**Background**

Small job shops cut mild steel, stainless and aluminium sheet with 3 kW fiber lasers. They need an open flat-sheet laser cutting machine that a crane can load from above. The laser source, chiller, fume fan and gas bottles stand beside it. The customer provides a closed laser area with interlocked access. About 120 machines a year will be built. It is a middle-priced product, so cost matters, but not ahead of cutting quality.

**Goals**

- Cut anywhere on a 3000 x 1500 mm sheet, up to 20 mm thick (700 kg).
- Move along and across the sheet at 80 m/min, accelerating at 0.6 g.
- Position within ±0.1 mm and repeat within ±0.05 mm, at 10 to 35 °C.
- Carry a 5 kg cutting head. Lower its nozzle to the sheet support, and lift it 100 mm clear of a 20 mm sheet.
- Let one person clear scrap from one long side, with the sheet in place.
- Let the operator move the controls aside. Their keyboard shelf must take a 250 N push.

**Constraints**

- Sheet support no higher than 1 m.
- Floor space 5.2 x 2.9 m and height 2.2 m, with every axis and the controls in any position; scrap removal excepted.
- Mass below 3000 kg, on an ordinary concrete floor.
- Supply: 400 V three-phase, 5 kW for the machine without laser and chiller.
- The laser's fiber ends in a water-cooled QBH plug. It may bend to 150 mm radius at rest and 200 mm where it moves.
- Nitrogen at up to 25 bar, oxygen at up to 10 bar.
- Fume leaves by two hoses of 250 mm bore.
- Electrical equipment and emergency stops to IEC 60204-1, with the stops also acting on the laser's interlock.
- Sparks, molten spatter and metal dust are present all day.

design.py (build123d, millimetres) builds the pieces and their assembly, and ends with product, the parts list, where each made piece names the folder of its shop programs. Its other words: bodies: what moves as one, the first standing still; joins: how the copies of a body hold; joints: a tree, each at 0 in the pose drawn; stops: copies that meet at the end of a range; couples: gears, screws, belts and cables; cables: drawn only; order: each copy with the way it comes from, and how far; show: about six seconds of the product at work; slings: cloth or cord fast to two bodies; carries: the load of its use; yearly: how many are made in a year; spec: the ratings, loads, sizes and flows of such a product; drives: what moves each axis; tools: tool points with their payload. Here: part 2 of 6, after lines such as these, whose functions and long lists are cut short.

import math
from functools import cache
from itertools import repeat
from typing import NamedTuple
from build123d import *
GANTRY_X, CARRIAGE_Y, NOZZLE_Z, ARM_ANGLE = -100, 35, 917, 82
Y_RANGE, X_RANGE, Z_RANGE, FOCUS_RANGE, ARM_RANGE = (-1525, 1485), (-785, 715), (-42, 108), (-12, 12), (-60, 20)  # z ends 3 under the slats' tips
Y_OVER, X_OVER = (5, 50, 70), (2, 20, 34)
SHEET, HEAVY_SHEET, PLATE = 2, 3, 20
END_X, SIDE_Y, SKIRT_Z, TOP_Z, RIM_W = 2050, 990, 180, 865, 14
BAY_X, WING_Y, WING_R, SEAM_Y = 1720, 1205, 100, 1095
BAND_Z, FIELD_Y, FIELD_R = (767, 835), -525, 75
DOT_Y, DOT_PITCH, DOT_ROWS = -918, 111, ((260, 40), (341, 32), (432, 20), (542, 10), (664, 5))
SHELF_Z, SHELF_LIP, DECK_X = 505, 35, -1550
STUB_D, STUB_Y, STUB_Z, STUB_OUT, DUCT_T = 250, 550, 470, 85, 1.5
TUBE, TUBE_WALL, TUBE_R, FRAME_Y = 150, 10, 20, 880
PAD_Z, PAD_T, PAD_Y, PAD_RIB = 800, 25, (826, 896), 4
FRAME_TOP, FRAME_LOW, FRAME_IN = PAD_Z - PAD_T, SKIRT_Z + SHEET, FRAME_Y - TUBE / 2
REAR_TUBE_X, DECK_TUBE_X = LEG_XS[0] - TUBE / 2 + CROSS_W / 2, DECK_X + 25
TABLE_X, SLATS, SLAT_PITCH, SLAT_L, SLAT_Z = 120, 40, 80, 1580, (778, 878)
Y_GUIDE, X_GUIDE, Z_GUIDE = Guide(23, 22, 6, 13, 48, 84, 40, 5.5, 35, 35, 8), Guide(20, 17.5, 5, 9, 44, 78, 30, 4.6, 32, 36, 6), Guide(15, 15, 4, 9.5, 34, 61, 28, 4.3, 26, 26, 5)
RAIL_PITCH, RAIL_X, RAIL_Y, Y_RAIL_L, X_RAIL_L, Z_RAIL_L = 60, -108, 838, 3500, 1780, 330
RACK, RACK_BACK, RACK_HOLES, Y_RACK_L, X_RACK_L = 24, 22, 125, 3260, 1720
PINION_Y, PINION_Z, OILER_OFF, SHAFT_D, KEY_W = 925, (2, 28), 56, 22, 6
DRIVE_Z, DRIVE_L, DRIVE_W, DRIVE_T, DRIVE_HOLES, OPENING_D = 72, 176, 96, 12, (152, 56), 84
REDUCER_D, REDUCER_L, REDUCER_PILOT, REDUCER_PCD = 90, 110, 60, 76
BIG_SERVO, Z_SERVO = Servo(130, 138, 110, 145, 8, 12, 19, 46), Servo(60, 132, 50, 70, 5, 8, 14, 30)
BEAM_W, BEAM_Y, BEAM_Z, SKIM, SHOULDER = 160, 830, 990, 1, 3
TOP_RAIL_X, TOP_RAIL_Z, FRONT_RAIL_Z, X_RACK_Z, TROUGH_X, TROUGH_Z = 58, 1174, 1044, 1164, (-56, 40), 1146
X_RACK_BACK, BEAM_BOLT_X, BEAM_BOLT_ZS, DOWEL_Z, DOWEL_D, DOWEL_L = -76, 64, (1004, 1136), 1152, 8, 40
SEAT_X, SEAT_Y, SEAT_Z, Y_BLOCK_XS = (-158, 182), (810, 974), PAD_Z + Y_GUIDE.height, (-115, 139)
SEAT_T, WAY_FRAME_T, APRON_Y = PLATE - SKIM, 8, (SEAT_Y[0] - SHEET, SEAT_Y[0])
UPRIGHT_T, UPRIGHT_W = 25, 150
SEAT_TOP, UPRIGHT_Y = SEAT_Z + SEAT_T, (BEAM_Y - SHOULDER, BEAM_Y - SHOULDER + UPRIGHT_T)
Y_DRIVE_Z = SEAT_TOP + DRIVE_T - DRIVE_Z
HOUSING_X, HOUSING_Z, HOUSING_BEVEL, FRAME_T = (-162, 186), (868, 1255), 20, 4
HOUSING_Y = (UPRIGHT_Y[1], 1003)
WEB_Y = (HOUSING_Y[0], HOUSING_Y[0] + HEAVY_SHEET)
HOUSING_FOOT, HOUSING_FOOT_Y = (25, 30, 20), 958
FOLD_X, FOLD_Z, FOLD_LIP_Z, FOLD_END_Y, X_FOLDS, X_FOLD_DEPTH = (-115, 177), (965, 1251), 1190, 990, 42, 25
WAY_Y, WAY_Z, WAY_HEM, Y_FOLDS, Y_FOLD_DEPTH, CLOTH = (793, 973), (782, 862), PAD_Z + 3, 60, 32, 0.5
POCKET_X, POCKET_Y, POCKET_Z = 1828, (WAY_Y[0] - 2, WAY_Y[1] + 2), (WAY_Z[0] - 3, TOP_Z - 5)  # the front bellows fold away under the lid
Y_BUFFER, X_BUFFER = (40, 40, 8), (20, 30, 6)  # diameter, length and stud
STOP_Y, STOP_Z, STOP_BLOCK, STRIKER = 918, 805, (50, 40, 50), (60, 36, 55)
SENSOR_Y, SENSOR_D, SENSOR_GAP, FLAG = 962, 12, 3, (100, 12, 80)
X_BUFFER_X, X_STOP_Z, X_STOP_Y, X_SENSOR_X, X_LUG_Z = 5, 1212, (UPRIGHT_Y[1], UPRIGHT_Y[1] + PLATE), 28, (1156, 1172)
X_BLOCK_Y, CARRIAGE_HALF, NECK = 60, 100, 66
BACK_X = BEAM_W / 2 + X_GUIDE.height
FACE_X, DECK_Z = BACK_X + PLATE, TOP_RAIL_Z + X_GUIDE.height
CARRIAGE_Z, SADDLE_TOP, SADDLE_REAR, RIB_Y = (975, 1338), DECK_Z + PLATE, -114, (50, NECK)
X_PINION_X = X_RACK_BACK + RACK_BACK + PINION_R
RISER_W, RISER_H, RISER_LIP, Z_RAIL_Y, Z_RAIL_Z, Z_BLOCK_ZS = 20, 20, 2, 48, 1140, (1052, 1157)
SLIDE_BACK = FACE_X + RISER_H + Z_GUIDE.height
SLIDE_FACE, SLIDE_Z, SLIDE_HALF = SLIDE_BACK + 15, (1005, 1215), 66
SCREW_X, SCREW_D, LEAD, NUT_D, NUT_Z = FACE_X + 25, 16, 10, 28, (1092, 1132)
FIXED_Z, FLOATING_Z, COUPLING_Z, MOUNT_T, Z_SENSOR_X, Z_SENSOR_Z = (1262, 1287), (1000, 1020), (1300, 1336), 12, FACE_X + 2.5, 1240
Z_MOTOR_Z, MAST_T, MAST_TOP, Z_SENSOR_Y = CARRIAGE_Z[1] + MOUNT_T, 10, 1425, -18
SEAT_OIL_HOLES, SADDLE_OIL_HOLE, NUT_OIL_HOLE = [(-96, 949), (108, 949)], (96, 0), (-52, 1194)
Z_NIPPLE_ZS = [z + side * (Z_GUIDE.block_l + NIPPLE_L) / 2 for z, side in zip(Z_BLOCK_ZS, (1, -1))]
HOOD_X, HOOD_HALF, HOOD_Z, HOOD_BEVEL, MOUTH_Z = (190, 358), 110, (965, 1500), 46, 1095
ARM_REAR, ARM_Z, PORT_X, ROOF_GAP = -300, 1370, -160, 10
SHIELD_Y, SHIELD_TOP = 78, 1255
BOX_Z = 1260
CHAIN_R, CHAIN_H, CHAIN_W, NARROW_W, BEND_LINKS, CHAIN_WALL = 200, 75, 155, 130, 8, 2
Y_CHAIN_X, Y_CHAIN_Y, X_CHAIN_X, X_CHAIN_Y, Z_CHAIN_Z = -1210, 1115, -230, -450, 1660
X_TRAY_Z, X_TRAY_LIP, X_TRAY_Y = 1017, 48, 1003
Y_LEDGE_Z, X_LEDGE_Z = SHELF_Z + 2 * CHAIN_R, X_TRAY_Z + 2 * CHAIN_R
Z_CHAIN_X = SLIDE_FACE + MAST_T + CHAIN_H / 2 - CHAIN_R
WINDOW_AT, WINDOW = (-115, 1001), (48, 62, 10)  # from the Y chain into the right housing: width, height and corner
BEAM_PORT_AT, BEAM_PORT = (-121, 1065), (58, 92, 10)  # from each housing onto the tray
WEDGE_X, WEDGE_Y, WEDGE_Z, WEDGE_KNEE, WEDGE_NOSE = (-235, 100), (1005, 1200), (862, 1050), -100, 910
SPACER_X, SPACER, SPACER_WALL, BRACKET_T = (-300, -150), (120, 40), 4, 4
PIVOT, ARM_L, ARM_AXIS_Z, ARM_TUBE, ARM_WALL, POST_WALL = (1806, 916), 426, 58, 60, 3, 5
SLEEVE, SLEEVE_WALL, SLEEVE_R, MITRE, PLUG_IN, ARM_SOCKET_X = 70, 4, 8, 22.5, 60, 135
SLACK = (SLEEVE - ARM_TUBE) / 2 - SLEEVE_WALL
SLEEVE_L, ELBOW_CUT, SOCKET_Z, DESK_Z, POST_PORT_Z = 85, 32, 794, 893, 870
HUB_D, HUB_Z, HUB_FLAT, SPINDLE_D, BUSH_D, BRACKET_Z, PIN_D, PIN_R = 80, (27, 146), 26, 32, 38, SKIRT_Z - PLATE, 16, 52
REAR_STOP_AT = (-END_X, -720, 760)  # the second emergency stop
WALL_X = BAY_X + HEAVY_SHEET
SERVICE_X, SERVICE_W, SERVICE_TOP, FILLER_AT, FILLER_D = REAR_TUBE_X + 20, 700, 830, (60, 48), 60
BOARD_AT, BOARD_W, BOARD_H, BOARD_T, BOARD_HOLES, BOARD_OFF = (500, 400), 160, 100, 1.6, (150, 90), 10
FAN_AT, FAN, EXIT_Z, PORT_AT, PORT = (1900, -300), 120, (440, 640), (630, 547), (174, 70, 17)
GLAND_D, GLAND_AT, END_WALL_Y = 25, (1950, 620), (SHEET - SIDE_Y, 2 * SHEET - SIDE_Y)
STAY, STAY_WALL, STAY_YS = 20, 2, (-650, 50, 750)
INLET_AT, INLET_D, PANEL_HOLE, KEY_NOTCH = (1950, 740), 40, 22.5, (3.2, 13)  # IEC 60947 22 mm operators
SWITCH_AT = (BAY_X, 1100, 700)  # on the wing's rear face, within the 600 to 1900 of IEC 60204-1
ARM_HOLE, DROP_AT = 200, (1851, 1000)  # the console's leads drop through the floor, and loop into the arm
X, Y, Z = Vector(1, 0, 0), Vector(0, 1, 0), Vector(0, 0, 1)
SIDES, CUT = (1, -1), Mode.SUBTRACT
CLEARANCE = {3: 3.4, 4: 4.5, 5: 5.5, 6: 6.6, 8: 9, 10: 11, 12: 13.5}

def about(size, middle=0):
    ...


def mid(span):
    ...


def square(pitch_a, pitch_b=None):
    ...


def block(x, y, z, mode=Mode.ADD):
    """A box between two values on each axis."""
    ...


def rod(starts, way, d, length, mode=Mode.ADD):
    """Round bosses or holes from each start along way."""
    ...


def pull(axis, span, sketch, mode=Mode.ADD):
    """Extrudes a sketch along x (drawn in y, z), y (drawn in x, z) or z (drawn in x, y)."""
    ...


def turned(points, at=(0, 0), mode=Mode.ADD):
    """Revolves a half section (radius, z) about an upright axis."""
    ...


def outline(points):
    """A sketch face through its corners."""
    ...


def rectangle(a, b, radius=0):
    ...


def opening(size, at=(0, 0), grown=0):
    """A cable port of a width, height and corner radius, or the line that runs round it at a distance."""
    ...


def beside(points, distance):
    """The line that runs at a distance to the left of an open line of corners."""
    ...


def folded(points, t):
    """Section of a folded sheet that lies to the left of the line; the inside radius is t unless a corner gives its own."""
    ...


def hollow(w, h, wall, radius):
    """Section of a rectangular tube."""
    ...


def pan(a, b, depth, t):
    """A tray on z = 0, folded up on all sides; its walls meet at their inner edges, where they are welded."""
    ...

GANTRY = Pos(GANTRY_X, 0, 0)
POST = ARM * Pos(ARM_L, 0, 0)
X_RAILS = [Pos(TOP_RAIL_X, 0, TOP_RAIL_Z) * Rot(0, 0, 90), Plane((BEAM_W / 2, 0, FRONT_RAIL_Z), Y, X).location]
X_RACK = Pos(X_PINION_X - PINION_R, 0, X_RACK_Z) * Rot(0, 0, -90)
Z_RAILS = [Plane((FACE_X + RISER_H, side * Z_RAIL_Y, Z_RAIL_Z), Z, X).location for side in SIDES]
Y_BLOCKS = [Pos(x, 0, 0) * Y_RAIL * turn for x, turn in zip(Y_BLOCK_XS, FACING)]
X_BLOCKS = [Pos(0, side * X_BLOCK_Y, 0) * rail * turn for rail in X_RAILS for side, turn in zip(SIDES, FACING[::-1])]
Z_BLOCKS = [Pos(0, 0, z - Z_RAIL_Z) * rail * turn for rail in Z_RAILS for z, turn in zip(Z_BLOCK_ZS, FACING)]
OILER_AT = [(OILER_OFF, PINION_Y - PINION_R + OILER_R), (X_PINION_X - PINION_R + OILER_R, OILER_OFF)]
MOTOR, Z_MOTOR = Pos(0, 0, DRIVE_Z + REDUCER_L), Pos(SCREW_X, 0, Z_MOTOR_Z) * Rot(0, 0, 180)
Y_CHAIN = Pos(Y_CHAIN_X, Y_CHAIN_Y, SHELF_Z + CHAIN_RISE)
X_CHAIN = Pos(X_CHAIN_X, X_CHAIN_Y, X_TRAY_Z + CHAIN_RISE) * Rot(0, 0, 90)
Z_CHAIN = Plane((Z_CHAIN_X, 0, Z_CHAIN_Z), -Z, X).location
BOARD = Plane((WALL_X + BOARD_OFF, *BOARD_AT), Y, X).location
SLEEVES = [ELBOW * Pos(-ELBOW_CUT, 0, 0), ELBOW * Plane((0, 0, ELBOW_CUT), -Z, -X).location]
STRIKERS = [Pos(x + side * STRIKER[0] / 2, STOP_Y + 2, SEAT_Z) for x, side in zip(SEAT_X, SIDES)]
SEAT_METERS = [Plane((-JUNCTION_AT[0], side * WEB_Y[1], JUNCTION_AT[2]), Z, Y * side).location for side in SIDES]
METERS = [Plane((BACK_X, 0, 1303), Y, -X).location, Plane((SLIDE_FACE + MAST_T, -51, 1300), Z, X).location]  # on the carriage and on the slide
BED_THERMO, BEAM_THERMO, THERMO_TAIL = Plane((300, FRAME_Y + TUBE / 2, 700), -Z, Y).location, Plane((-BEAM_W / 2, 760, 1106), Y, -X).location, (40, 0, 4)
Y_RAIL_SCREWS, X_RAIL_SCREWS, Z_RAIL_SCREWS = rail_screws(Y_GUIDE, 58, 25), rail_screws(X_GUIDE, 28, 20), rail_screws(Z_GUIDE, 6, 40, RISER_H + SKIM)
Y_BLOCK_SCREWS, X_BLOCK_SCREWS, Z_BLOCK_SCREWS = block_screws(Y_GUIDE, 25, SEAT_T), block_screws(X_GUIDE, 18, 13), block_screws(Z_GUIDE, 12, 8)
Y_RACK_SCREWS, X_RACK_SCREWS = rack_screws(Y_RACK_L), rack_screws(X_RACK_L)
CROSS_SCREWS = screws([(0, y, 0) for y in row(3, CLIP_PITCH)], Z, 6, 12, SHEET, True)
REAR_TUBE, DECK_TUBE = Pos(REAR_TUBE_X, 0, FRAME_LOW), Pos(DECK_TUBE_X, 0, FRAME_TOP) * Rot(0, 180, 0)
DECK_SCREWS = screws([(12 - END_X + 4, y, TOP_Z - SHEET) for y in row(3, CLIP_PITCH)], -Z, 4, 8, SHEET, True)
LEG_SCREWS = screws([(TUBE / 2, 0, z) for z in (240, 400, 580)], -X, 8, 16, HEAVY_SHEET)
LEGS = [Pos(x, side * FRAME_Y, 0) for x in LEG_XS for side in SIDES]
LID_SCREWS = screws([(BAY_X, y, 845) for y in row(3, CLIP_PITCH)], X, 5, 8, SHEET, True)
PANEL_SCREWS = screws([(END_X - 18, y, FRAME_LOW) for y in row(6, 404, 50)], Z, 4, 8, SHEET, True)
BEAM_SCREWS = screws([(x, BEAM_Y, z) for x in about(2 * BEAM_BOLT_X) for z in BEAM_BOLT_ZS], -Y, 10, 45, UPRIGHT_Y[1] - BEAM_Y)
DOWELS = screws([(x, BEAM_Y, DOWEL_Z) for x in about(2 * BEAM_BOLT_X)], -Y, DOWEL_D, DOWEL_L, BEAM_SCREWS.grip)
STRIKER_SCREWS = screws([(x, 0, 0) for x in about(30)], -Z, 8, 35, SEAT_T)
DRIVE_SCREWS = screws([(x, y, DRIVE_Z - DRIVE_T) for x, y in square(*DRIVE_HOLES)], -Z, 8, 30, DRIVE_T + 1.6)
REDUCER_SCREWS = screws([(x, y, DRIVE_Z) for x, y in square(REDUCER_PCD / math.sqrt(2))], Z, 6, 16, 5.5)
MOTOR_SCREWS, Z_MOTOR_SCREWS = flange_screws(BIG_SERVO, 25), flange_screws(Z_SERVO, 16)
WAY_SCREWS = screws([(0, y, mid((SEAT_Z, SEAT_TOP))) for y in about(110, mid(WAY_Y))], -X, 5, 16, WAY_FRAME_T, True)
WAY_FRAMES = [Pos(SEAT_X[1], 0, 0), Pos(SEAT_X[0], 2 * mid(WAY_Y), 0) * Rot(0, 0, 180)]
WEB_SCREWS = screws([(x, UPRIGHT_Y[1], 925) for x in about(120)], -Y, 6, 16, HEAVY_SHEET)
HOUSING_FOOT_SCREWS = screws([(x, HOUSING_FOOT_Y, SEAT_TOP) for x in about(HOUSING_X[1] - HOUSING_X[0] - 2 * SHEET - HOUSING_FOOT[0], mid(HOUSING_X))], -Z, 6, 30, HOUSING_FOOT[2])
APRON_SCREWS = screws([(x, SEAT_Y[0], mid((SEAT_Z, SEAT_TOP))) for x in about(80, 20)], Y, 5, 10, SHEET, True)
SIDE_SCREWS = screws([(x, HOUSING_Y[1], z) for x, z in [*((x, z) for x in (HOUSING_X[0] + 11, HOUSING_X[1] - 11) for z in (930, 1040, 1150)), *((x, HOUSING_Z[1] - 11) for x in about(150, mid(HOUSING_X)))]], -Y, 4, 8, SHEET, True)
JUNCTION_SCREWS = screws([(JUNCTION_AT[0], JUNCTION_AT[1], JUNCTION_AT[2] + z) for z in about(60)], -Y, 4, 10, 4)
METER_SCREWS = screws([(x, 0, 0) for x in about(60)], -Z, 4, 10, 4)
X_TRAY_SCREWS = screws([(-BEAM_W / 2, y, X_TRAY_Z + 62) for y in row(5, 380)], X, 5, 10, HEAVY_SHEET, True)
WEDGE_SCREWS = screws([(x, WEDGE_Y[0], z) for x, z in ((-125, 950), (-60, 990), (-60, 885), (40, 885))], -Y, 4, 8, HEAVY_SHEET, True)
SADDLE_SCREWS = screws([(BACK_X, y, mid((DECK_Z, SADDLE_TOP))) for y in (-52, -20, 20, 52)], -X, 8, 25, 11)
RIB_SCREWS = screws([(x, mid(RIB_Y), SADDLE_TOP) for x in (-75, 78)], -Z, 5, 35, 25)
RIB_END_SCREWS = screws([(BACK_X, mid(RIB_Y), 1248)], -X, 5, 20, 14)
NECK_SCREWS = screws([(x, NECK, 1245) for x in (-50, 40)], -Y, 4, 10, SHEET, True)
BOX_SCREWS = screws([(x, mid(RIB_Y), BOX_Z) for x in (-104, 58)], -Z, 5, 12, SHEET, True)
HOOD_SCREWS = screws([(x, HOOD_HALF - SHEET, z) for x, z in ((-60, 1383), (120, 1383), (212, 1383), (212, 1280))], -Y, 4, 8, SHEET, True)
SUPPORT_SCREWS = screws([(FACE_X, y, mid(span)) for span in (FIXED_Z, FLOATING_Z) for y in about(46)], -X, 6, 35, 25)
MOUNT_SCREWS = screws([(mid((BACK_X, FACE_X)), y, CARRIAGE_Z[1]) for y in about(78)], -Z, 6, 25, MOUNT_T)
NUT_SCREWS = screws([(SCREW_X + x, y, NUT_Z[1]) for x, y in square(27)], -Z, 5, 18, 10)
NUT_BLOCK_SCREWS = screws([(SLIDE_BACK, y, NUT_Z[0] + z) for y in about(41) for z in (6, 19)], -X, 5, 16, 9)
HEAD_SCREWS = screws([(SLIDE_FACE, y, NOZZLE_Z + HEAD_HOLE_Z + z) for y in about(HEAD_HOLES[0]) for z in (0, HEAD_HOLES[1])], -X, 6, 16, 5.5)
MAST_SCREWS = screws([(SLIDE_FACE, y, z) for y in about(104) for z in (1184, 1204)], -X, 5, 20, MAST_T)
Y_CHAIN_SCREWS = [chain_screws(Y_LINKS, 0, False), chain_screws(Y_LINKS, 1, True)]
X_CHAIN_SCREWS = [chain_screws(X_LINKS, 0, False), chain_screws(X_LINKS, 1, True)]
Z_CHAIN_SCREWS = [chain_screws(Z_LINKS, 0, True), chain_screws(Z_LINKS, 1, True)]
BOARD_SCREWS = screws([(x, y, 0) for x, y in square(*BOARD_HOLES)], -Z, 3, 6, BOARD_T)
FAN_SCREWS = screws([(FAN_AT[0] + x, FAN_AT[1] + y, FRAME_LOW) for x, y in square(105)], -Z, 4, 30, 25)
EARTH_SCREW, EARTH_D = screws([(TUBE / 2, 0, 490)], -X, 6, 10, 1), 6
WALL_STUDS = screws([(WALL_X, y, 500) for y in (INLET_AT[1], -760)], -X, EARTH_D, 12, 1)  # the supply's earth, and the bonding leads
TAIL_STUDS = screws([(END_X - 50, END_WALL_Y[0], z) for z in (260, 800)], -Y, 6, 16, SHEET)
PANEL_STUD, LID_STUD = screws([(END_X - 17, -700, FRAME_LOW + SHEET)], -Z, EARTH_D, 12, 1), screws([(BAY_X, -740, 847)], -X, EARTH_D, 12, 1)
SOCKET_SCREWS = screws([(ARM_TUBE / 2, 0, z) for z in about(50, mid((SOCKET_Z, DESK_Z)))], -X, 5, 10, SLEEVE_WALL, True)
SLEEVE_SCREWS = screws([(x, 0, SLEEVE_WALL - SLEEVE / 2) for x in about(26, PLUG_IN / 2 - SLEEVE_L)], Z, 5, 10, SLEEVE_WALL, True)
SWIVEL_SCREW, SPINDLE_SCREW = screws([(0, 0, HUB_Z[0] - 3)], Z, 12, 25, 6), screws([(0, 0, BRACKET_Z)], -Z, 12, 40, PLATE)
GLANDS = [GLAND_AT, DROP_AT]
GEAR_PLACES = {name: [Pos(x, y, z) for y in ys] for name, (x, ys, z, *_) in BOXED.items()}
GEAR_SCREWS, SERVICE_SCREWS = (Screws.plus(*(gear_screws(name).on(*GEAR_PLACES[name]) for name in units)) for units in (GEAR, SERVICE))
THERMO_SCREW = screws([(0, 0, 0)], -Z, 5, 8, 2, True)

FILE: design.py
def make_rear_panel():
    with BuildPart() as panel:
        pull("y", about(2 * SIDE_Y), folded([(28 - END_X, TOP_Z), (-END_X, TOP_Z), (-END_X, SKIRT_Z), (REAR_TUBE_X + 20, SKIRT_Z)], SHEET))
        for side in SIDES:
            block((-END_X, 0), (side * (FRAME_IN - 5), side * SIDE_Y), (0, SKIRT_Z + 2 * SHEET + 1), CUT)
            block((-END_X, 0), (side * (SIDE_Y - RIM_W - 1), side * SIDE_Y), (TOP_Z - 2 * SHEET - 1, TOP_Z), CUT)
        rod([(-END_X, side * STUB_Y, STUB_Z) for side in SIDES], X, STUB_D + 4, SHEET, CUT)
        rod([REAR_STOP_AT], X, PANEL_HOLE, SHEET, CUT)
        CROSS_SCREWS.on(REAR_TUBE).clear()
        DECK_SCREWS.clear()
    return panel.part


FILLER = GEAR_PLACES["Oil pump"][0].position + Vector(FILLER_AT)
FILLER_PORT = Pos(FILLER.X, FILLER.Y, TOP_Z - SHEET)


def make_rear_deck():
    with BuildPart() as deck:
        pull("y", about(SLAT_L), folded([(2 * SHEET + 1 - END_X, TOP_Z - 2 * SHEET), (DECK_X, TOP_Z - 2 * SHEET), (DECK_X, FRAME_TOP), (DECK_X + 55, FRAME_TOP)], SHEET))
        rod([FILLER_PORT.position], -Z, FILLER_D, SHEET, CUT)  # over the oil tank's cap
        CROSS_SCREWS.on(DECK_TUBE).clear()
        DECK_SCREWS.seat(SHEET)
    return deck.part


# ---------------------------------------------------------------- front box

def round_the_wing(inset, start_y):
    """The front box's plan, from a point on the front round the corner to its back wall."""
    return [(END_X - inset, start_y), (END_X - inset, WING_Y - inset, WING_R - inset - SHEET), (BAY_X, WING_Y - inset)]


def make_bay_wall():
    with BuildPart() as wall:
        block((BAY_X, WALL_X), about(2 * (SIDE_Y - SHEET)), (SKIRT_Z, TOP_Z - 5))
        block((BAY_X, WALL_X), (FRAME_Y + TUBE / 2 - 10, SIDE_Y), EXIT_Z, CUT)  # cable exit, round the leg's corner
        block((BAY_X, WALL_X), about(24, LID_STUD.at[0].position.Y), (BAND_Z[1] + 1, TOP_Z), CUT)  # room for the lid's earth stud
        for side in SIDES:
            block((BAY_X, WALL_X), [side * y for y in POCKET_Y], POCKET_Z, CUT)
        LEG_SCREWS.on(*LEGS[4:]).clear()
        EARTH_SCREW.on(LEGS[5]).cut((26, 0, HEAVY_SHEET))
        WALL_STUDS.cut((EARTH_D, -HEAVY_SHEET, 0))
        for pattern in (LID_SCREWS, GEAR_SCREWS):
            pattern.seat(HEAVY_SHEET)
        BOARD_SCREWS.on(BOARD * Pos(0, 0, -BOARD_OFF)).tap(HEAVY_SHEET)
    return wall.part


def make_end_wall():
    """Closes the box on the left, and carries the floor's front edge as the corner panel does on the right"""
    with BuildPart() as wall:
        block((WALL_X, END_X - 2 * SHEET - 0.5), END_WALL_Y, (FRAME_LOW, TOP_Z - SHEET))
        block((END_X - 30, END_X), END_WALL_Y, (FRAME_LOW, FRAME_LOW + 3 * SHEET), CUT)
        TAIL_STUDS.clear()
    return wall.part


def make_way_pocket():
    """Takes the closed folds of a front way bellows, and keeps their dust out of the box"""
    width, height = POCKET_Y[1] - POCKET_Y[0] + 2 * SHEET, POCKET_Z[1] - POCKET_Z[0] + SHEET
    with BuildPart() as pocket:
        pan((BAY_X - TUBE, POCKET_X + SHEET), about(width), height, SHEET)
        block((0, WALL_X), about(width), (0, height), CUT)
    return pocket.part


def make_bay_stay():
    """Backs the front panel's top edge and carries the lid"""
    with BuildPart() as stay:
        pull("x", (WALL_X, END_X - 2 * SHEET - 0.5), Pos(0, TOP_Z - SHEET - STAY / 2) * hollow(STAY, STAY, STAY_WALL, 2 * STAY_WALL))
    return stay.part


def make_bay_floor():
    front, wing = END_X - 2 * SHEET, WING_Y - 2 * SHEET
    with BuildPart() as floor:
        pull("z", (SKIRT_Z, FRAME_LOW), outline([(WALL_X, SHEET - SIDE_Y), (front, SHEET - SIDE_Y), (front, wing, WING_R - 2 * SHEET), (WALL_X, wing, 3)]))
        with BuildSketch(Plane.XY.offset(SKIRT_Z)):
            with Locations(FAN_AT, (FAN_AT[0], FAN_AT[1] + 600)):
                with GridLocations(0, 11, 1, 9):
                    SlotOverall(88, 7)  # air in under the fan, air out
            for spots, d in ((GLANDS, GLAND_D + 0.5), ([INLET_AT], INLET_D + 0.5), ([PIVOT], PANEL_HOLE)):
                with Locations(spots):
                    Circle(d / 2)
        extrude(amount=SHEET, mode=CUT)
        FAN_SCREWS.seat(SHEET)
        PANEL_SCREWS.clear()
    return floor.part


def make_front_panel():
    with BuildPart() as panel:
        pull("y", (SHEET - SIDE_Y, SEAM_Y - 2), folded([(END_X - 28, FRAME_LOW), (END_X - SHEET, FRAME_LOW), (END_X - SHEET, TOP_Z - SHEET)], SHEET))
        PANEL_SCREWS.seat(SHEET)
        PANEL_STUD.cut((EARTH_D, -SHEET, 0))
    return panel.part


def make_corner_panel():
    with BuildPart() as panel:
        pull("z", (SKIRT_Z, TOP_Z - SHEET), folded([*round_the_wing(SHEET, SEAM_Y), (BAY_X, SIDE_Y - SHEET)], SHEET))
        rod([SWITCH_AT], X, PANEL_HOLE, SHEET, CUT)
        block((BAY_X, BAY_X + SHEET), about(KEY_NOTCH[0], SWITCH_AT[1]), (SWITCH_AT[2], SWITCH_AT[2] + KEY_NOTCH[1]), CUT)  # keeps the switch from turning
    return panel.part


def make_fascia():
    with BuildPart() as fascia:
        pull("z", (SKIRT_Z, BAND_Z[1]), folded(round_the_wing(0, -SIDE_Y), SHEET))
        pull("x", (BAY_X, END_X), outline([(FIELD_Y, 0), (WING_Y + 1, 0), (WING_Y + 1, BAND_Z[0]), (FIELD_Y, BAND_Z[0], FIELD_R)]), CUT)
        for z, d in DOT_ROWS:
            rod([(END_X, DOT_Y + k * DOT_PITCH, z) for k in range(4)], -X, d, SHEET, CUT)
    return fascia.part


def make_lid():
    with BuildPart() as lid:
        pull("z", (TOP_Z - SHEET, TOP_Z), outline([(BAY_X + SHEET + 1, -SIDE_Y), (END_X, -SIDE_Y), (END_X, WING_Y, WING_R), (BAY_X + SHEET + 1, WING_Y)]))
        pull("y", about(SLAT_L), folded([(END_X, TOP_Z), (BAY_X - SHEET, TOP_Z), (BAY_X - SHEET, BAND_Z[1])], SHEET))
        LID_SCREWS.clear()
        LID_STUD.cut((EARTH_D, -SHEET, 0))
    return lid.part


def make_lid_rim():
    with BuildPart() as rim:
        pull("z", (BAND_Z[1], TOP_Z - SHEET), folded(round_the_wing(0, -SIDE_Y), SHEET))
    return rim.part


def make_terminal_board():
    with BuildPart() as board:
        pull("z", (0, BOARD_T), rectangle(about(BOARD_W), about(BOARD_H)))
        rod([(x, y, 0) for x, y in square(*BOARD_HOLES)], Z, 3.2, BOARD_T, CUT)
    return board.part


# ---------------------------------------------------------------- gantry

BEAM_FACE, BEAM_TOP, TOP_SHOULDER_X = BEAM_W / 2 + SHOULDER, TOP_RAIL_Z + SHOULDER, TOP_RAIL_X + X_GUIDE.rail_w / 2
FRONT_SEAT = (FRONT_RAIL_Z - X_GUIDE.rail_w / 2, FRONT_RAIL_Z + 14)
BEAM_OUTLINE = [  # as extruded, with stock on the seats and shoulders of both rails and the rack
    (-BEAM_W / 2, BEAM_Z, 3), (BEAM_FACE, BEAM_Z, 3), (BEAM_FACE, FRONT_SEAT[0] + SKIM), (BEAM_W / 2 + SKIM, FRONT_SEAT[0] + SKIM), (BEAM_W / 2 + SKIM, FRONT_SEAT[1] - SKIM), (BEAM_FACE, FRONT_SEAT[1] - SKIM),
    (BEAM_FACE, BEAM_TOP, 3), (TOP_SHOULDER_X - SKIM, BEAM_TOP), (TOP_SHOULDER_X - SKIM, TOP_RAIL_Z + SKIM), (TROUGH_X[1], TOP_RAIL_Z + SKIM, 3), (TROUGH_X[1], TROUGH_Z, 3), (TROUGH_X[0], TROUGH_Z, 1),
    (TROUGH_X[0], X_RACK_Z + SKIM, 2), (X_RACK_BACK + SKIM, X_RACK_Z + SKIM), (X_RACK_BACK + SKIM, X_RACK_Z + SHOULDER), (-BEAM_W / 2, X_RACK_Z + SHOULDER, 1),
]
BEAM_CELLS = [  # four cells between crossed ribs, with pads behind the rails and bosses at the corners
    [(-52, 997, 3), (52, 997, 3), (52, 1014, 3), (0, 1065, 3), (-52, 1014, 3)],
    [(4, 1069, 3), (55, 1019, 3), (60, 1019, 2), (60, 1058, 3), (76, 1066, 3), (76, 1124, 3), (60, 1124, 3)],
    [(0, 1073, 3), (53, 1125, 3), (53, 1139, 3), (-53, 1139, 3), (-53, 1125, 3)],
    [(-4, 1069, 3), (-52, 1116, 3), (-72, 1116, 3), (-72, 1019, 3), (-55, 1019, 3)],
]


def make_beam():
    with BuildPart() as beam:
        pull("y", about(2 * BEAM_Y), Face(outline(BEAM_OUTLINE).outer_wire(), [outline(cell).outer_wire() for cell in BEAM_CELLS]))
        for x, z in (((0, TOP_SHOULDER_X), (TOP_RAIL_Z, DECK_Z)), ((X_RACK_BACK, 0), (X_RACK_Z, DECK_Z)), ((BEAM_W / 2, BEAM_W), FRONT_SEAT)):
            block(x, about(2 * BEAM_Y), z, CUT)  # the milled seats
        for pattern in (BEAM_SCREWS.both(), X_RAIL_SCREWS.on(*X_RAILS), X_RACK_SCREWS.on(X_RACK)):
            pattern.tap()
        X_TRAY_SCREWS.tap(8)
        THERMO_SCREW.on(BEAM_THERMO).tap(8)
        DOWELS.both().cut((DOWEL_D, DOWELS.grip - DOWEL_L - 3, 0))
    return beam.part


def make_seat_base():
    notch = about(OPENING_D)
    with BuildPart() as base:
        block(SEAT_X, SEAT_Y, (SEAT_Z, SEAT_TOP))
        pull("z", (SEAT_Z, SEAT_TOP), rectangle(notch, (PINION_Y - OPENING_D / 2, SEAT_Y[1] + OPENING_D), OPENING_D / 2), CUT)
        Y_BLOCK_SCREWS.on(*Y_BLOCKS).clear()
        DRIVE_SCREWS.on(Pos(0, PINION_Y, Y_DRIVE_Z)).tap(SEAT_T)
        HOUSING_FOOT_SCREWS.tap(SEAT_T)
        APRON_SCREWS.tap()
        rod([(x, SENSOR_Y, SEAT_Z) for x in Y_BLOCK_XS], Z, SENSOR_D, PLATE, CUT)
        rod([(*OILER_AT[0], SEAT_Z)], Z, 8, PLATE, CUT)
        rod([(*spot, SEAT_Z) for spot in SEAT_OIL_HOLES], Z, 13, PLATE, CUT)
        STRIKER_SCREWS.on(*STRIKERS).clear()
        WAY_SCREWS.on(*WAY_FRAMES).tap()
    return base.part


def make_seat_upright():
    """Faced after welding, which leaves the ledge that the beam sits on; two dowels hold the gantry square"""
    with BuildPart() as upright:
        block(about(UPRIGHT_W), UPRIGHT_Y, (SEAT_TOP, X_RACK_Z - 1))
        block(about(UPRIGHT_W), (UPRIGHT_Y[0], BEAM_Y), (BEAM_Z, X_RACK_Z), CUT)
        BEAM_SCREWS.clear()
        DOWELS.cut((DOWEL_D, 0, DOWELS.grip))
        WEB_SCREWS.tap()
    return upright.part


def make_x_stop():
    """Welded to the upright's back: a post for the buffer, and a lug for the sensor that the saddle's wing passes over"""
    (low, high), back, post, lug = X_LUG_Z, -45, (X_BUFFER_X - 15, X_BUFFER_X + 13), about(28, X_SENSOR_X)
    foot, neck, top = low - 32, X_RACK_Z - 2, SADDLE_TOP - 1
    with BuildPart() as stop:
        pull("y", X_STOP_Y, outline([(back, foot), (lug[0], foot), (lug[0], low), (lug[1], low), (lug[1], high), (post[1], high), (post[1], top), (post[0], top), (post[0], neck, 4), (back, neck)]))
        rod([(X_BUFFER_X, X_STOP_Y[0], X_STOP_Z)], Y, X_BUFFER[2], PLATE, CUT)
        rod([(X_SENSOR_X, mid(X_STOP_Y), low)], Z, SENSOR_D, high - low, CUT)
    return stop.part


def make_striker():
    """Backs a way end frame where it meets the buffer"""
    length, width, height = STRIKER
    with BuildPart() as striker:
        block(about(length), about(width), (-height, 0))
        STRIKER_SCREWS.tap()
    return striker.part


def drive_plate(slot_turn):
    """Carries a reducer; its slots point at the rack, to set the mesh"""
    with BuildPart() as plate:
        pull("z", (DRIVE_Z - DRIVE_T, DRIVE_Z), rectangle(about(DRIVE_L), about(DRIVE_W), 6))
        rod([(0, 0, DRIVE_Z)], -Z, REDUCER_PILOT, DRIVE_T, CUT)
        REDUCER_SCREWS.clear(DRIVE_T)
        with BuildSketch(Plane.XY.offset(DRIVE_Z)):
            with Locations(square(*DRIVE_HOLES)):
                SlotCenterToCenter(5, CLEARANCE[8], rotation=slot_turn)
        extrude(amount=-DRIVE_T, mode=CUT)
    return plate.part


def make_y_drive_plate():
    return drive_plate(90)


def make_x_drive_plate():
    return drive_plate(0)


def housing_line(inset):
    (rear, front), (low, top), b = HOUSING_X, HOUSING_Z, HOUSING_BEVEL
    return beside([(front, low), (front, top - b), (front - b, top), (rear + b, top), (rear, top - b), (rear, low)], inset)


def housing_plan(inset):
    line = housing_line(inset)
    return [line[0], *((*p, 2 * SHEET - inset) for p in line[1:-1]), line[-1]]


def make_end_housing():
    with BuildPart() as housing:
        pull("y", HOUSING_Y, folded(housing_line(0), SHEET))
    return housing.part


def make_housing_frame():
    with BuildPart() as frame:
        pull("y", (HOUSING_Y[1] - FRAME_T, HOUSING_Y[1]), outline(housing_plan(SHEET) + housing_line(20)[::-1]))
        SIDE_SCREWS.tap(FRAME_T)
    return frame.part


def make_housing_web():
    """The housing's inner wall, round the bellows' opening."""
    (rear, front), low, top = (HOUSING_X[0] + SHEET, HOUSING_X[1] - SHEET), HOUSING_Z[0], HOUSING_Z[1] - HOUSING_BEVEL - 3
    with BuildPart() as web:
        pull("y", WEB_Y, outline([(rear, low), (front, low), (front, FOLD_Z[0] - 2), (-BEAM_W / 2 - 2, FOLD_Z[0] - 2), (-BEAM_W / 2 - 2, FOLD_LIP_Z - 2),
                                  (FOLD_X[0] - 2, FOLD_LIP_Z - 2), (FOLD_X[0] - 2, top), (rear, top)]))
        pull("y", WEB_Y, opening(BEAM_PORT, BEAM_PORT_AT), CUT)
        WEB_SCREWS.clear()
        JUNCTION_SCREWS.plus(METER_SCREWS.on(SEAT_METERS[0])).seat(HEAVY_SHEET)
    return web.part


def make_housing_foot():
    """Stands on the seat, so that the chain bracket's load doesn't twist the web"""
    length, width, height = HOUSING_FOOT
    with BuildPart() as foot:
        block(about(length), about(width), (0, height))
        rod([(0, 0, 0)], Z, CLEARANCE[HOUSING_FOOT_SCREWS.d], height, CUT)
    return foot.part


def side_plate(carries_chain):
    with BuildPart() as plate:
        pull("y", (HOUSING_Y[1], WEDGE_Y[0]), outline(housing_plan(0)))
        SIDE_SCREWS.clear()
        if carries_chain:
            WEDGE_SCREWS.seat(SHEET)
            pull("y", (HOUSING_Y[1], WEDGE_Y[0]), opening(WINDOW, WINDOW_AT), CUT)
    return plate.part


def make_right_side_plate():
    return side_plate(True)


def make_left_side_plate():
    return side_plate(False)


def fold_line(inset):
    """The X bellows' section: up the front, over the top and a lip down the back."""
    (rear, front), (low, top), b = FOLD_X, FOLD_Z, HOUSING_BEVEL - 1
    return beside([(front, low), (front, top - b), (front - b, top), (rear, top), (rear, FOLD_LIP_Z)], inset)


def make_housing_end_frame():
    wall = housing_plan(SHEET)
    with BuildPart() as frame:
        pull("y", (FOLD_END_Y, FOLD_END_Y + SHEET), outline([(wall[0][0], FOLD_Z[0]), wall[1], wall[2], (FOLD_X[0], wall[2][1]), (FOLD_X[0], FOLD_LIP_Z), *fold_line(X_FOLD_DEPTH + CLOTH)[::-1]]))
    return frame.part


def make_carriage_end_frame():
    with BuildPart() as frame:
        pull("y", (NECK, NECK + SHEET), outline(fold_line(0) + fold_line(X_FOLD_DEPTH + CLOTH)[::-1]))
        NECK_SCREWS.clear()
    return frame.part


def way_line(inset):
    return beside([(WAY_Y[1], WAY_HEM), (WAY_Y[1], WAY_Z[1]), (WAY_Y[0], WAY_Z[1]), (WAY_Y[0], WAY_Z[0])], inset)


def make_way_end_frame():
    """Holds a way bellows; it bridges rail and rack, and its pad strikes the buffer"""
    (inner, outer), low, pad = WAY_Y, WAY_Z[0], about(STOP_BLOCK[1], STOP_Y + 1)
    over, leg, foot = PAD_Z + RACK + 3, PAD_Y[0] - 2, SEAT_Z - STRIKER[2]
    with BuildPart() as frame:
        pull("x", (0, WAY_FRAME_T), outline([(inner, low), (leg, low), (leg, over, 3), (pad[0], over, 3), (pad[0], foot), (pad[1], foot), (pad[1], WAY_HEM, 3),
                                             (outer, WAY_HEM), (outer, SEAT_TOP - 1), (inner, SEAT_TOP - 1)]))
        WAY_SCREWS.clear()
    return frame.part


def make_seat_apron():
    """Keeps sparks and fingers from the rail and the pinion, between the two way bellows"""
    with BuildPart() as apron:
        block(SEAT_X, APRON_Y, (WAY_Z[0], SEAT_TOP))
        APRON_SCREWS.clear()
    return apron.part


def make_x_chain_tray():
    floor, lip = X_TRAY_Z - HEAVY_SHEET, X_CHAIN_X - NARROW_W / 2 - 8
    with BuildPart() as tray:
        pull("y", about(2 * X_TRAY_Y), folded([(lip, X_TRAY_Z + X_TRAY_LIP), (lip, floor), (-BEAM_W / 2, floor), (-BEAM_W / 2, X_TRAY_Z + 78)], HEAVY_SHEET))
        for side in SIDES:
            block((HOUSING_X[0] - 2, 0), (side * (HOUSING_Y[0] - 2), side * X_TRAY_Y), (floor, HOUSING_Z[1]), CUT)
        X_TRAY_SCREWS.clear()
        X_CHAIN_SCREWS[0].on(X_CHAIN).seat(HEAVY_SHEET)
    return tray.part


WEDGE_SLOPE = [(WEDGE_X[1], WEDGE_NOSE), (WEDGE_KNEE, WEDGE_Z[1])]


def make_y_chain_bracket():
    (inner, outer), (low, top) = WEDGE_Y, WEDGE_Z
    with BuildPart() as bracket:
        pull("x", WEDGE_X, folded([(inner, X_TRAY_Z - HEAVY_SHEET), (inner, low), (outer, low), (outer, top)], HEAVY_SHEET))
        pull("y", WEDGE_Y, outline([*WEDGE_SLOPE, (WEDGE_X[1], top)]), CUT)
        pull("y", (inner, inner + HEAVY_SHEET), opening(WINDOW, WINDOW_AT, 4), CUT)
        rod([SIDE_SCREWS.heads()[0].position], Y, 11, HEAVY_SHEET, CUT)  # room for a screw's head
        WEDGE_SCREWS.clear()
    return bracket.part


def make_bracket_lid():
    with BuildPart() as lid:
        pull("y", (WEDGE_Y[0] + HEAVY_SHEET, WEDGE_Y[1] - HEAVY_SHEET), folded([(WEDGE_X[1], WEDGE_Z[0] + 2 * HEAVY_SHEET + 1), *WEDGE_SLOPE], SHEET))
    return lid.part


def make_chain_spacer():
    with BuildPart() as spacer:
        pull("x", SPACER_X, Pos(Y_CHAIN_Y, Y_LEDGE_Z - SPACER[1] / 2) * hollow(*SPACER, SPACER_WALL, 2 * SPACER_WALL))
        Y_CHAIN_SCREWS[1].on(GANTRY.inverse() * Y_CHAIN).tap(SPACER_WALL)
    return spacer.part


# ---------------------------------------------------------------- carriage and slide

RISER_GROOVE = (Z_RAIL_Y - RISER_W / 2 - 2, Z_RAIL_Y + RISER_W / 2)  # each riser is pushed against its groove's outer wall


def make_carriage_plate():
    (low, top), wide = CARRIAGE_Z, CARRIAGE_HALF
    with BuildPart() as plate:
        pull("x", (BACK_X, FACE_X), outline([(-wide, low, 6), (wide, low, 6), (wide, DECK_Z, 3), (NECK, DECK_Z, 8), (NECK, top, 6),
                                             (-NECK, top, 6), (-NECK, DECK_Z, 8), (-wide, DECK_Z, 3)]))
        for pattern in (X_BLOCK_SCREWS.on(*X_BLOCKS[2:]), SADDLE_SCREWS, RIB_END_SCREWS.both()):
            pattern.clear(PLATE)
        for side in SIDES:
            block((FACE_X - SKIM, FACE_X), [side * y for y in RISER_GROOVE], CARRIAGE_Z, CUT)
        Z_RAIL_SCREWS.on(*Z_RAILS).tap(PLATE)
        METER_SCREWS.on(METERS[0]).tap()
        SUPPORT_SCREWS.tap(PLATE)
        MOUNT_SCREWS.tap()
        rod([(BACK_X, Z_SENSOR_Y, Z_SENSOR_Z)], X, SENSOR_D, PLATE, CUT)
    return plate.part


def make_saddle():
    end = CARRIAGE_Y + X_RANGE[1]
    gap, face, wing = about(32, X_BUFFER_X), X_STOP_Y[0] - X_BUFFER[1] - end - X_OVER[1], mid(X_STOP_Y) - end - X_OVER[0]  # the notch meets the buffer, the wing trips the sensor
    edge = [(BACK_X, wing), (gap[1], wing, 2), (gap[1], face, 7), (gap[0], face, 7), (gap[0], NECK, 3), (SADDLE_REAR, NECK, 6)]
    with BuildPart() as saddle:
        pull("z", (DECK_Z, SADDLE_TOP), outline(edge + [(x, -y, *r) for x, y, *r in edge[::-1]]))
        rod([(X_PINION_X, 0, DECK_Z)], Z, OPENING_D, PLATE, CUT)
        X_BLOCK_SCREWS.on(*X_BLOCKS[:2]).clear(PLATE)
        DRIVE_SCREWS.on(Pos(X_PINION_X, 0, X_RACK_Z)).tap(PLATE)
        RIB_SCREWS.both().tap(PLATE)
        rod([(*OILER_AT[1], DECK_Z)], Z, 8, PLATE, CUT)
        rod([(*SADDLE_OIL_HOLE, DECK_Z)], Z, 18, PLATE, CUT)
        SADDLE_SCREWS.tap()
    return saddle.part


def make_carriage_rib():
    with BuildPart() as rib:
        block((SADDLE_REAR, BACK_X), RIB_Y, (SADDLE_TOP, BOX_Z))
        RIB_SCREWS.clear(BOX_Z - SADDLE_TOP)
        RIB_END_SCREWS.tap()
        BOX_SCREWS.tap()
        NECK_SCREWS.tap(RIB_Y[1] - RIB_Y[0])
    return rib.part


def make_rail_riser():
    with BuildPart() as riser:
        block(about(Z_RAIL_L), about(RISER_W), (-RISER_H - SKIM, 0))
        block(about(Z_RAIL_L), (-RISER_W / 2, -Z_GUIDE.rail_w / 2), (0, RISER_LIP))  # the rail's shoulder
        Z_RAIL_SCREWS.cut((CLEARANCE[Z_RAIL_SCREWS.d], 0, RISER_H + SKIM))
    return riser.part


def make_motor_mount():
    with BuildPart() as mount:
        pull("z", (CARRIAGE_Z[1], Z_MOTOR_Z), rectangle((BACK_X, SCREW_X + 32), about(96), 5))
        rod([(SCREW_X, 0, CARRIAGE_Z[1])], Z, Z_SERVO.pilot, MOUNT_T, CUT)
        Z_MOTOR_SCREWS.on(Z_MOTOR).tap(MOUNT_T)
        MOUNT_SCREWS.clear()
    return mount.part


def make_slide_plate():
    thickness = SLIDE_FACE - SLIDE_BACK
    with BuildPart() as plate:
        pull("x", (SLIDE_BACK, SLIDE_FACE), rectangle(about(2 * SLIDE_HALF), SLIDE_Z, 6))
        Z_BLOCK_SCREWS.on(*Z_BLOCKS).clear(thickness)
        NUT_BLOCK_SCREWS.clear(thickness)
        HEAD_SCREWS.tap(thickness)
        MAST_SCREWS.tap(thickness)
        rod([(SLIDE_BACK, *NUT_OIL_HOLE), *((SLIDE_BACK, y, z) for y in about(2 * Z_RAIL_Y) for z in Z_NIPPLE_ZS)], X, CLEARANCE[6], thickness, CUT)  # oil lines
    return plate.part


def make_nut_block():
    with BuildPart() as nut:
        block((FACE_X + 4, SLIDE_BACK), about(54), NUT_Z)
        rod([(SCREW_X, 0, NUT_Z[0])], Z, NUT_D, NUT_Z[1] - NUT_Z[0], CUT)
        NUT_SCREWS.tap()
        NUT_BLOCK_SCREWS.tap()
    return nut.part


def make_chain_mast():
    low, fork = 1174, 1246
    with BuildPart() as mast:
        pull("x", (SLIDE_FACE, SLIDE_FACE + MAST_T), outline([(-62, low, 3), (-42, low, 3), (-42, fork, 5), (42, fork, 5), (42, low, 3), (62, low, 3), (62, MAST_TOP, 8), (-62, MAST_TOP, 8)]))
        pull("x", (SLIDE_FACE, SLIDE_FACE + MAST_T), rectangle(about(80), (fork + 22, fork + 100), 12), CUT)
        rod([(SLIDE_FACE, *NUT_OIL_HOLE)], X, CLEARANCE[6], MAST_T, CUT)
        METER_SCREWS.on(METERS[1]).tap(MAST_T)
        MAST_SCREWS.clear()
        Z_CHAIN_SCREWS[1].on(Z_CHAIN).tap(MAST_T)
    return mast.part

# ---------------------------------------------------------------- carriage covers

def make_motor_box():
    """The white box over the beam; its left wall stops short, where the X chain comes in."""
    half, top, front = HOOD_HALF - SHEET, ARM_Z + 25, HOOD_X[0] + 36
    with BuildPart() as box:
        pull("x", (PORT_X, front), folded([(-half, top), (-half, BOX_Z), (half, BOX_Z), (half, top)], SHEET))
        pull("z", (BOX_Z + 2 * SHEET + 1, top), folded([(PORT_X, half), (ARM_REAR + SHEET, half), (ARM_REAR + SHEET, -half)], SHEET))
        pull("z", about(2 * SHEET + 2, BOX_Z + 1), outline([(-80, -49, 10), (BACK_X - 4, -49), (BACK_X - 4, -80), (front + 1, -80), (front + 1, 80), (BACK_X - 4, 80), (BACK_X - 4, 49), (-80, 49, 10)]), CUT)
        BOX_SCREWS.both().clear()
        HOOD_SCREWS.both().seat(SHEET)
    return box.part


def make_chain_ledge():
    wall = HOOD_HALF - 2 * SHEET
    with BuildPart() as ledge:
        pull("x", about(NARROW_W - 14, X_CHAIN_X), folded([(wall, ARM_Z - 20), (wall, X_LEDGE_Z), (-70, X_LEDGE_Z)], BRACKET_T))
        X_CHAIN_SCREWS[1].on(Pos(0, -CARRIAGE_Y, 0) * X_CHAIN).seat(BRACKET_T)
    return ledge.part


def hood_line(inset=0):
    (rear, front), half, b = HOOD_X, HOOD_HALF, HOOD_BEVEL
    return beside([(rear, -half), (front - b, -half), (front, b - half), (front, half - b), (front - b, half), (rear, half)], inset)


def make_hood():
    """Four screws hold it. It draws off forward with its roof, and bares the head's plugs, hoses and the chain's end."""
    line, low, cheek = hood_line(), HOOD_Z[0], MOUTH_Z - 42
    side_end, slant = HOOD_X[1] - HOOD_BEVEL - 6, HOOD_BEVEL * math.sqrt(2)
    with BuildPart() as hood:
        pull("z", (low, HOOD_Z[1] - SHEET), folded(line, SHEET))
        pull("y", about(2 * HOOD_HALF), outline([(HOOD_X[0] + 70, low), (HOOD_X[1], low), (HOOD_X[1], cheek), (side_end, cheek)]), CUT)
        block((HOOD_X[1] - 4, HOOD_X[1]), about(2 * (HOOD_HALF - HOOD_BEVEL)), (cheek, MOUTH_Z), CUT)
        for side in SIDES:
            bevel = Plane((line[1][0], side * HOOD_HALF, 0), (1, -side, 0), (-side, -1, 0))
            extrude(bevel * outline([(6, cheek), (slant + 4, cheek), (slant + 4, MOUTH_Z), (slant - 6, MOUTH_Z)]), 3 * SHEET, both=True, mode=CUT)
        HOOD_SCREWS.part(2, 4).both().clear()
    return hood.part


def make_hood_roof():
    """Open to the rear, round the Z chain."""
    rear, top, half = HOOD_X[0], HOOD_Z[1], (CHAIN_W + ROOF_GAP) / 2
    notch = SLIDE_FACE + MAST_T + CHAIN_H + ROOF_GAP
    with BuildPart() as roof:
        pull("z", (top - SHEET, top), outline([hood_line()[0], *((*p, 2 * SHEET) for p in hood_line()[1:-1]), hood_line()[-1], (rear, half), (notch, half, 5), (notch, -half, 5), (rear, -half)]))
    return roof.part


def make_spark_shield():
    """The back of the hood's mouth, each side of the slide: it keeps spatter off the bellows."""
    wall = HOOD_HALF - SHEET
    with BuildPart() as shield:
        pull("z", (HOOD_Z[0], SHIELD_TOP), folded([(HOOD_X[0] + 25, wall), (HOOD_X[0], wall), (HOOD_X[0], SHIELD_Y)], SHEET))
    return shield.part


def make_face_plate():
    with BuildPart() as plate:
        block((HOOD_X[1], HOOD_X[1] + SHEET), about(122), (MOUTH_Z + 14, HOOD_Z[1]))
    return plate.part


ANCHOR_X = Z_CHAIN_X - CHAIN_R + CHAIN_H / 2


def make_arm_cover():
    """Its notch for the Z chain is open to the left, where the X chain comes in: it lifts, and comes off to the right."""
    half, top, relief, notch = HOOD_HALF, HOOD_Z[1], 2 * SHEET + 1, about(CHAIN_H + 2 * ROOF_GAP, Z_CHAIN_X - CHAIN_R)
    with BuildPart() as cover:
        pull("x", (ARM_REAR + relief, HOOD_X[0]), folded([(half, ARM_Z), (half, top), (-half, top), (-half, ARM_Z)], SHEET))
        block((ARM_REAR, notch[1]), (-half, relief - half), (ARM_Z, top), CUT)
        pull("y", about(2 * (half - relief)), folded([(HOOD_X[0], top), (ARM_REAR, top), (ARM_REAR, ARM_Z)], SHEET))
        pull("z", (top - SHEET, top), rectangle(notch, (-2 * half, (CHAIN_W + ROOF_GAP) / 2), 5), CUT)
        HOOD_SCREWS.part(0, 2).both().clear()
    return cover.part


def make_chain_anchor():
    """Rises from the motor box's left wall through the arm cover's notch."""
    wall, (low, top), roof = 2 * SHEET - HOOD_HALF, (ARM_Z - 50, HOOD_Z[1] + 55), HOOD_Z[1] - 5
    with BuildPart() as anchor:
        pull("z", (low, top), folded([(ANCHOR_X, 60), (ANCHOR_X, wall), (ANCHOR_X + 40, wall)], BRACKET_T))
        block((ANCHOR_X, 0), (wall, -60), (roof, top), CUT)
        pull("x", (ANCHOR_X, 0), rectangle((-40, HOOD_HALF), (0, roof - 30), 10), CUT)
        Z_CHAIN_SCREWS[0].on(Z_CHAIN).seat(BRACKET_T)
    return anchor.part


# ---------------------------------------------------------------- console

PIN_LEAD = math.degrees(math.asin(PIN_D / PIN_R))
STOP_PINS = [(PIN_R * math.cos(math.radians(a)), PIN_R * math.sin(math.radians(a))) for a in (ARM_ANGLE + ARM_RANGE[0] - PIN_LEAD, ARM_ANGLE + ARM_RANGE[1] + PIN_LEAD)]
COLLAR_D, COLLAR_Z, LUG_Z, LUG_L, LUG_SEAT, STOP_PIN_L, CORNER_L = 60, HUB_Z[1] + 4, HUB_Z[1] - 14, 32, 12, 60, ELBOW_CUT * math.sqrt(2)
SPINDLE_PROFILE = [(0, HUB_Z[0] - 3), (SPINDLE_D / 2 - 1, HUB_Z[0] - 3), (SPINDLE_D / 2 - 0.04, HUB_Z[0] - 2), (SPINDLE_D / 2 - 0.04, COLLAR_Z), (COLLAR_D / 2, COLLAR_Z),
                   (COLLAR_D / 2, BRACKET_Z - 1), (COLLAR_D / 2 - 1, BRACKET_Z), (0, BRACKET_Z)]
HUB_PROFILE = [(BUSH_D / 2 + 0.5, HUB_Z[0]), (HUB_D / 2 - 1, HUB_Z[0]), (HUB_D / 2, HUB_Z[0] + 1), (HUB_D / 2, HUB_Z[1] - 1), (HUB_D / 2 - 1, HUB_Z[1]),
               (BUSH_D / 2 + 0.5, HUB_Z[1]), (BUSH_D / 2, HUB_Z[1] - 0.5), (BUSH_D / 2, HUB_Z[0] + 0.5)]
FLAT_TOP, GROMMET_D, BUSH_OVER = ARM_AXIS_Z + SLEEVE / 2 + 6, 22, 0.06


def make_console_bracket():
    with BuildPart() as bracket:
        pull("z", (BRACKET_Z, SKIRT_Z), outline([(BAY_X - PIVOT[0], -80), (78, -66, 30), (78, 66, 30), (BAY_X - PIVOT[0], 66)]))
        SPINDLE_SCREW.clear()
        rod([(x, y, BRACKET_Z) for x, y in STOP_PINS], Z, PIN_D, PLATE, CUT)
    return bracket.part


def make_swivel_spindle():
    """One screw from inside the front box draws its collar to the bracket, so the console comes off sideways"""
    with BuildPart() as spindle:
        turned(SPINDLE_PROFILE)
        SWIVEL_SCREW.tap()
        SPINDLE_SCREW.tap()
    return spindle.part


def make_stop_pin():
    with BuildPart() as pin:
        rod([(0, 0, 0)], Z, PIN_D, STOP_PIN_L)
    return pin.part


def make_lug_pin():
    with BuildPart() as pin:
        rod([(0, 0, 0)], Z, PIN_D, LUG_L)
    return pin.part


def make_swivel_hub():
    with BuildPart() as hub:
        turned(HUB_PROFILE)
        block((HUB_FLAT, HUB_D), about(HUB_D), (HUB_Z[0], FLAT_TOP), CUT)
        rod([(HUB_D / 2, 0, LUG_Z)], -X, PIN_D, LUG_SEAT + 5, CUT)
    return hub.part


def make_swivel_retainer():
    with BuildPart() as retainer:
        rod([(0, 0, HUB_Z[0] - 3)], -Z, 50, SWIVEL_SCREW.grip)
        SWIVEL_SCREW.clear()
    return retainer.part


def make_arm_tube():
    with BuildPart() as tube:
        pull("x", (HUB_FLAT, ARM_L - ELBOW_CUT - SLEEVE_L + PLUG_IN), Pos(0, ARM_AXIS_Z) * hollow(ARM_TUBE, ARM_TUBE, ARM_WALL, 2 * ARM_WALL))
        rod([(ARM_HOLE, 0, ARM_AXIS_Z + ARM_TUBE / 2)], -Z, GROMMET_D, ARM_WALL, CUT)  # cable hole
    return tube.part


def make_arm_socket():
    with BuildPart() as socket:
        pull("x", (HUB_FLAT, ARM_SOCKET_X), Pos(0, ARM_AXIS_Z + SLACK) * hollow(SLEEVE, SLEEVE, SLEEVE_WALL, SLEEVE_R))
    return socket.part


def mitred(span, ends, pattern=None):
    """A length of elbow tube with mitred ends, short side up."""
    with BuildPart() as tube:
        pull("x", (span[0] - SLEEVE, span[1] + SLEEVE), hollow(SLEEVE, SLEEVE, SLEEVE_WALL, SLEEVE_R))
        a, b = (SLEEVE * math.tan(math.radians(MITRE)) * end for end in ends)
        pull("y", about(2 * SLEEVE), outline([(span[0] - a, -SLEEVE), (span[1] + b, -SLEEVE), (span[1], 0), (span[1] - b / 2, SLEEVE / 2), (span[0] + a / 2, SLEEVE / 2)]), Mode.INTERSECT)
        if pattern:
            pattern.clear()
    return tube.part


def make_elbow_sleeve():
    """Two screws draw the post plumb before it is welded; the arm is plug welded through the same holes."""
    return mitred((-SLEEVE_L, 0), (0, 1), SLEEVE_SCREWS)


def make_elbow_corner():
    return mitred(about(CORNER_L), (1, 1))


def make_console_post():
    with BuildPart() as post:
        pull("z", (ARM_AXIS_Z + ELBOW_CUT + SLEEVE_L - PLUG_IN, DESK_Z), hollow(ARM_TUBE, ARM_TUBE, POST_WALL, 2 * POST_WALL))
        SOCKET_SCREWS.plus(SLEEVE_SCREWS.on(POST.inverse() * SLEEVES[1])).tap(POST_WALL)
        rod([(0, -ARM_TUBE / 2, POST_PORT_Z)], Y, GROMMET_D + 3, POST_WALL, CUT)
    return post.part


def make_post_head():
    """A socket over the post, drawn against one of its faces by two screws."""
    with BuildPart() as head:
        pull("z", (SOCKET_Z, DESK_Z), Pos(-SLACK, 0) * hollow(SLEEVE, SLEEVE, SLEEVE_WALL, SLEEVE_R))
        rod([(0, -SLEEVE / 2, POST_PORT_Z)], Y, GROMMET_D, SLEEVE_WALL, CUT)  # for the buttons' leads
        SOCKET_SCREWS.clear()
    return head.part
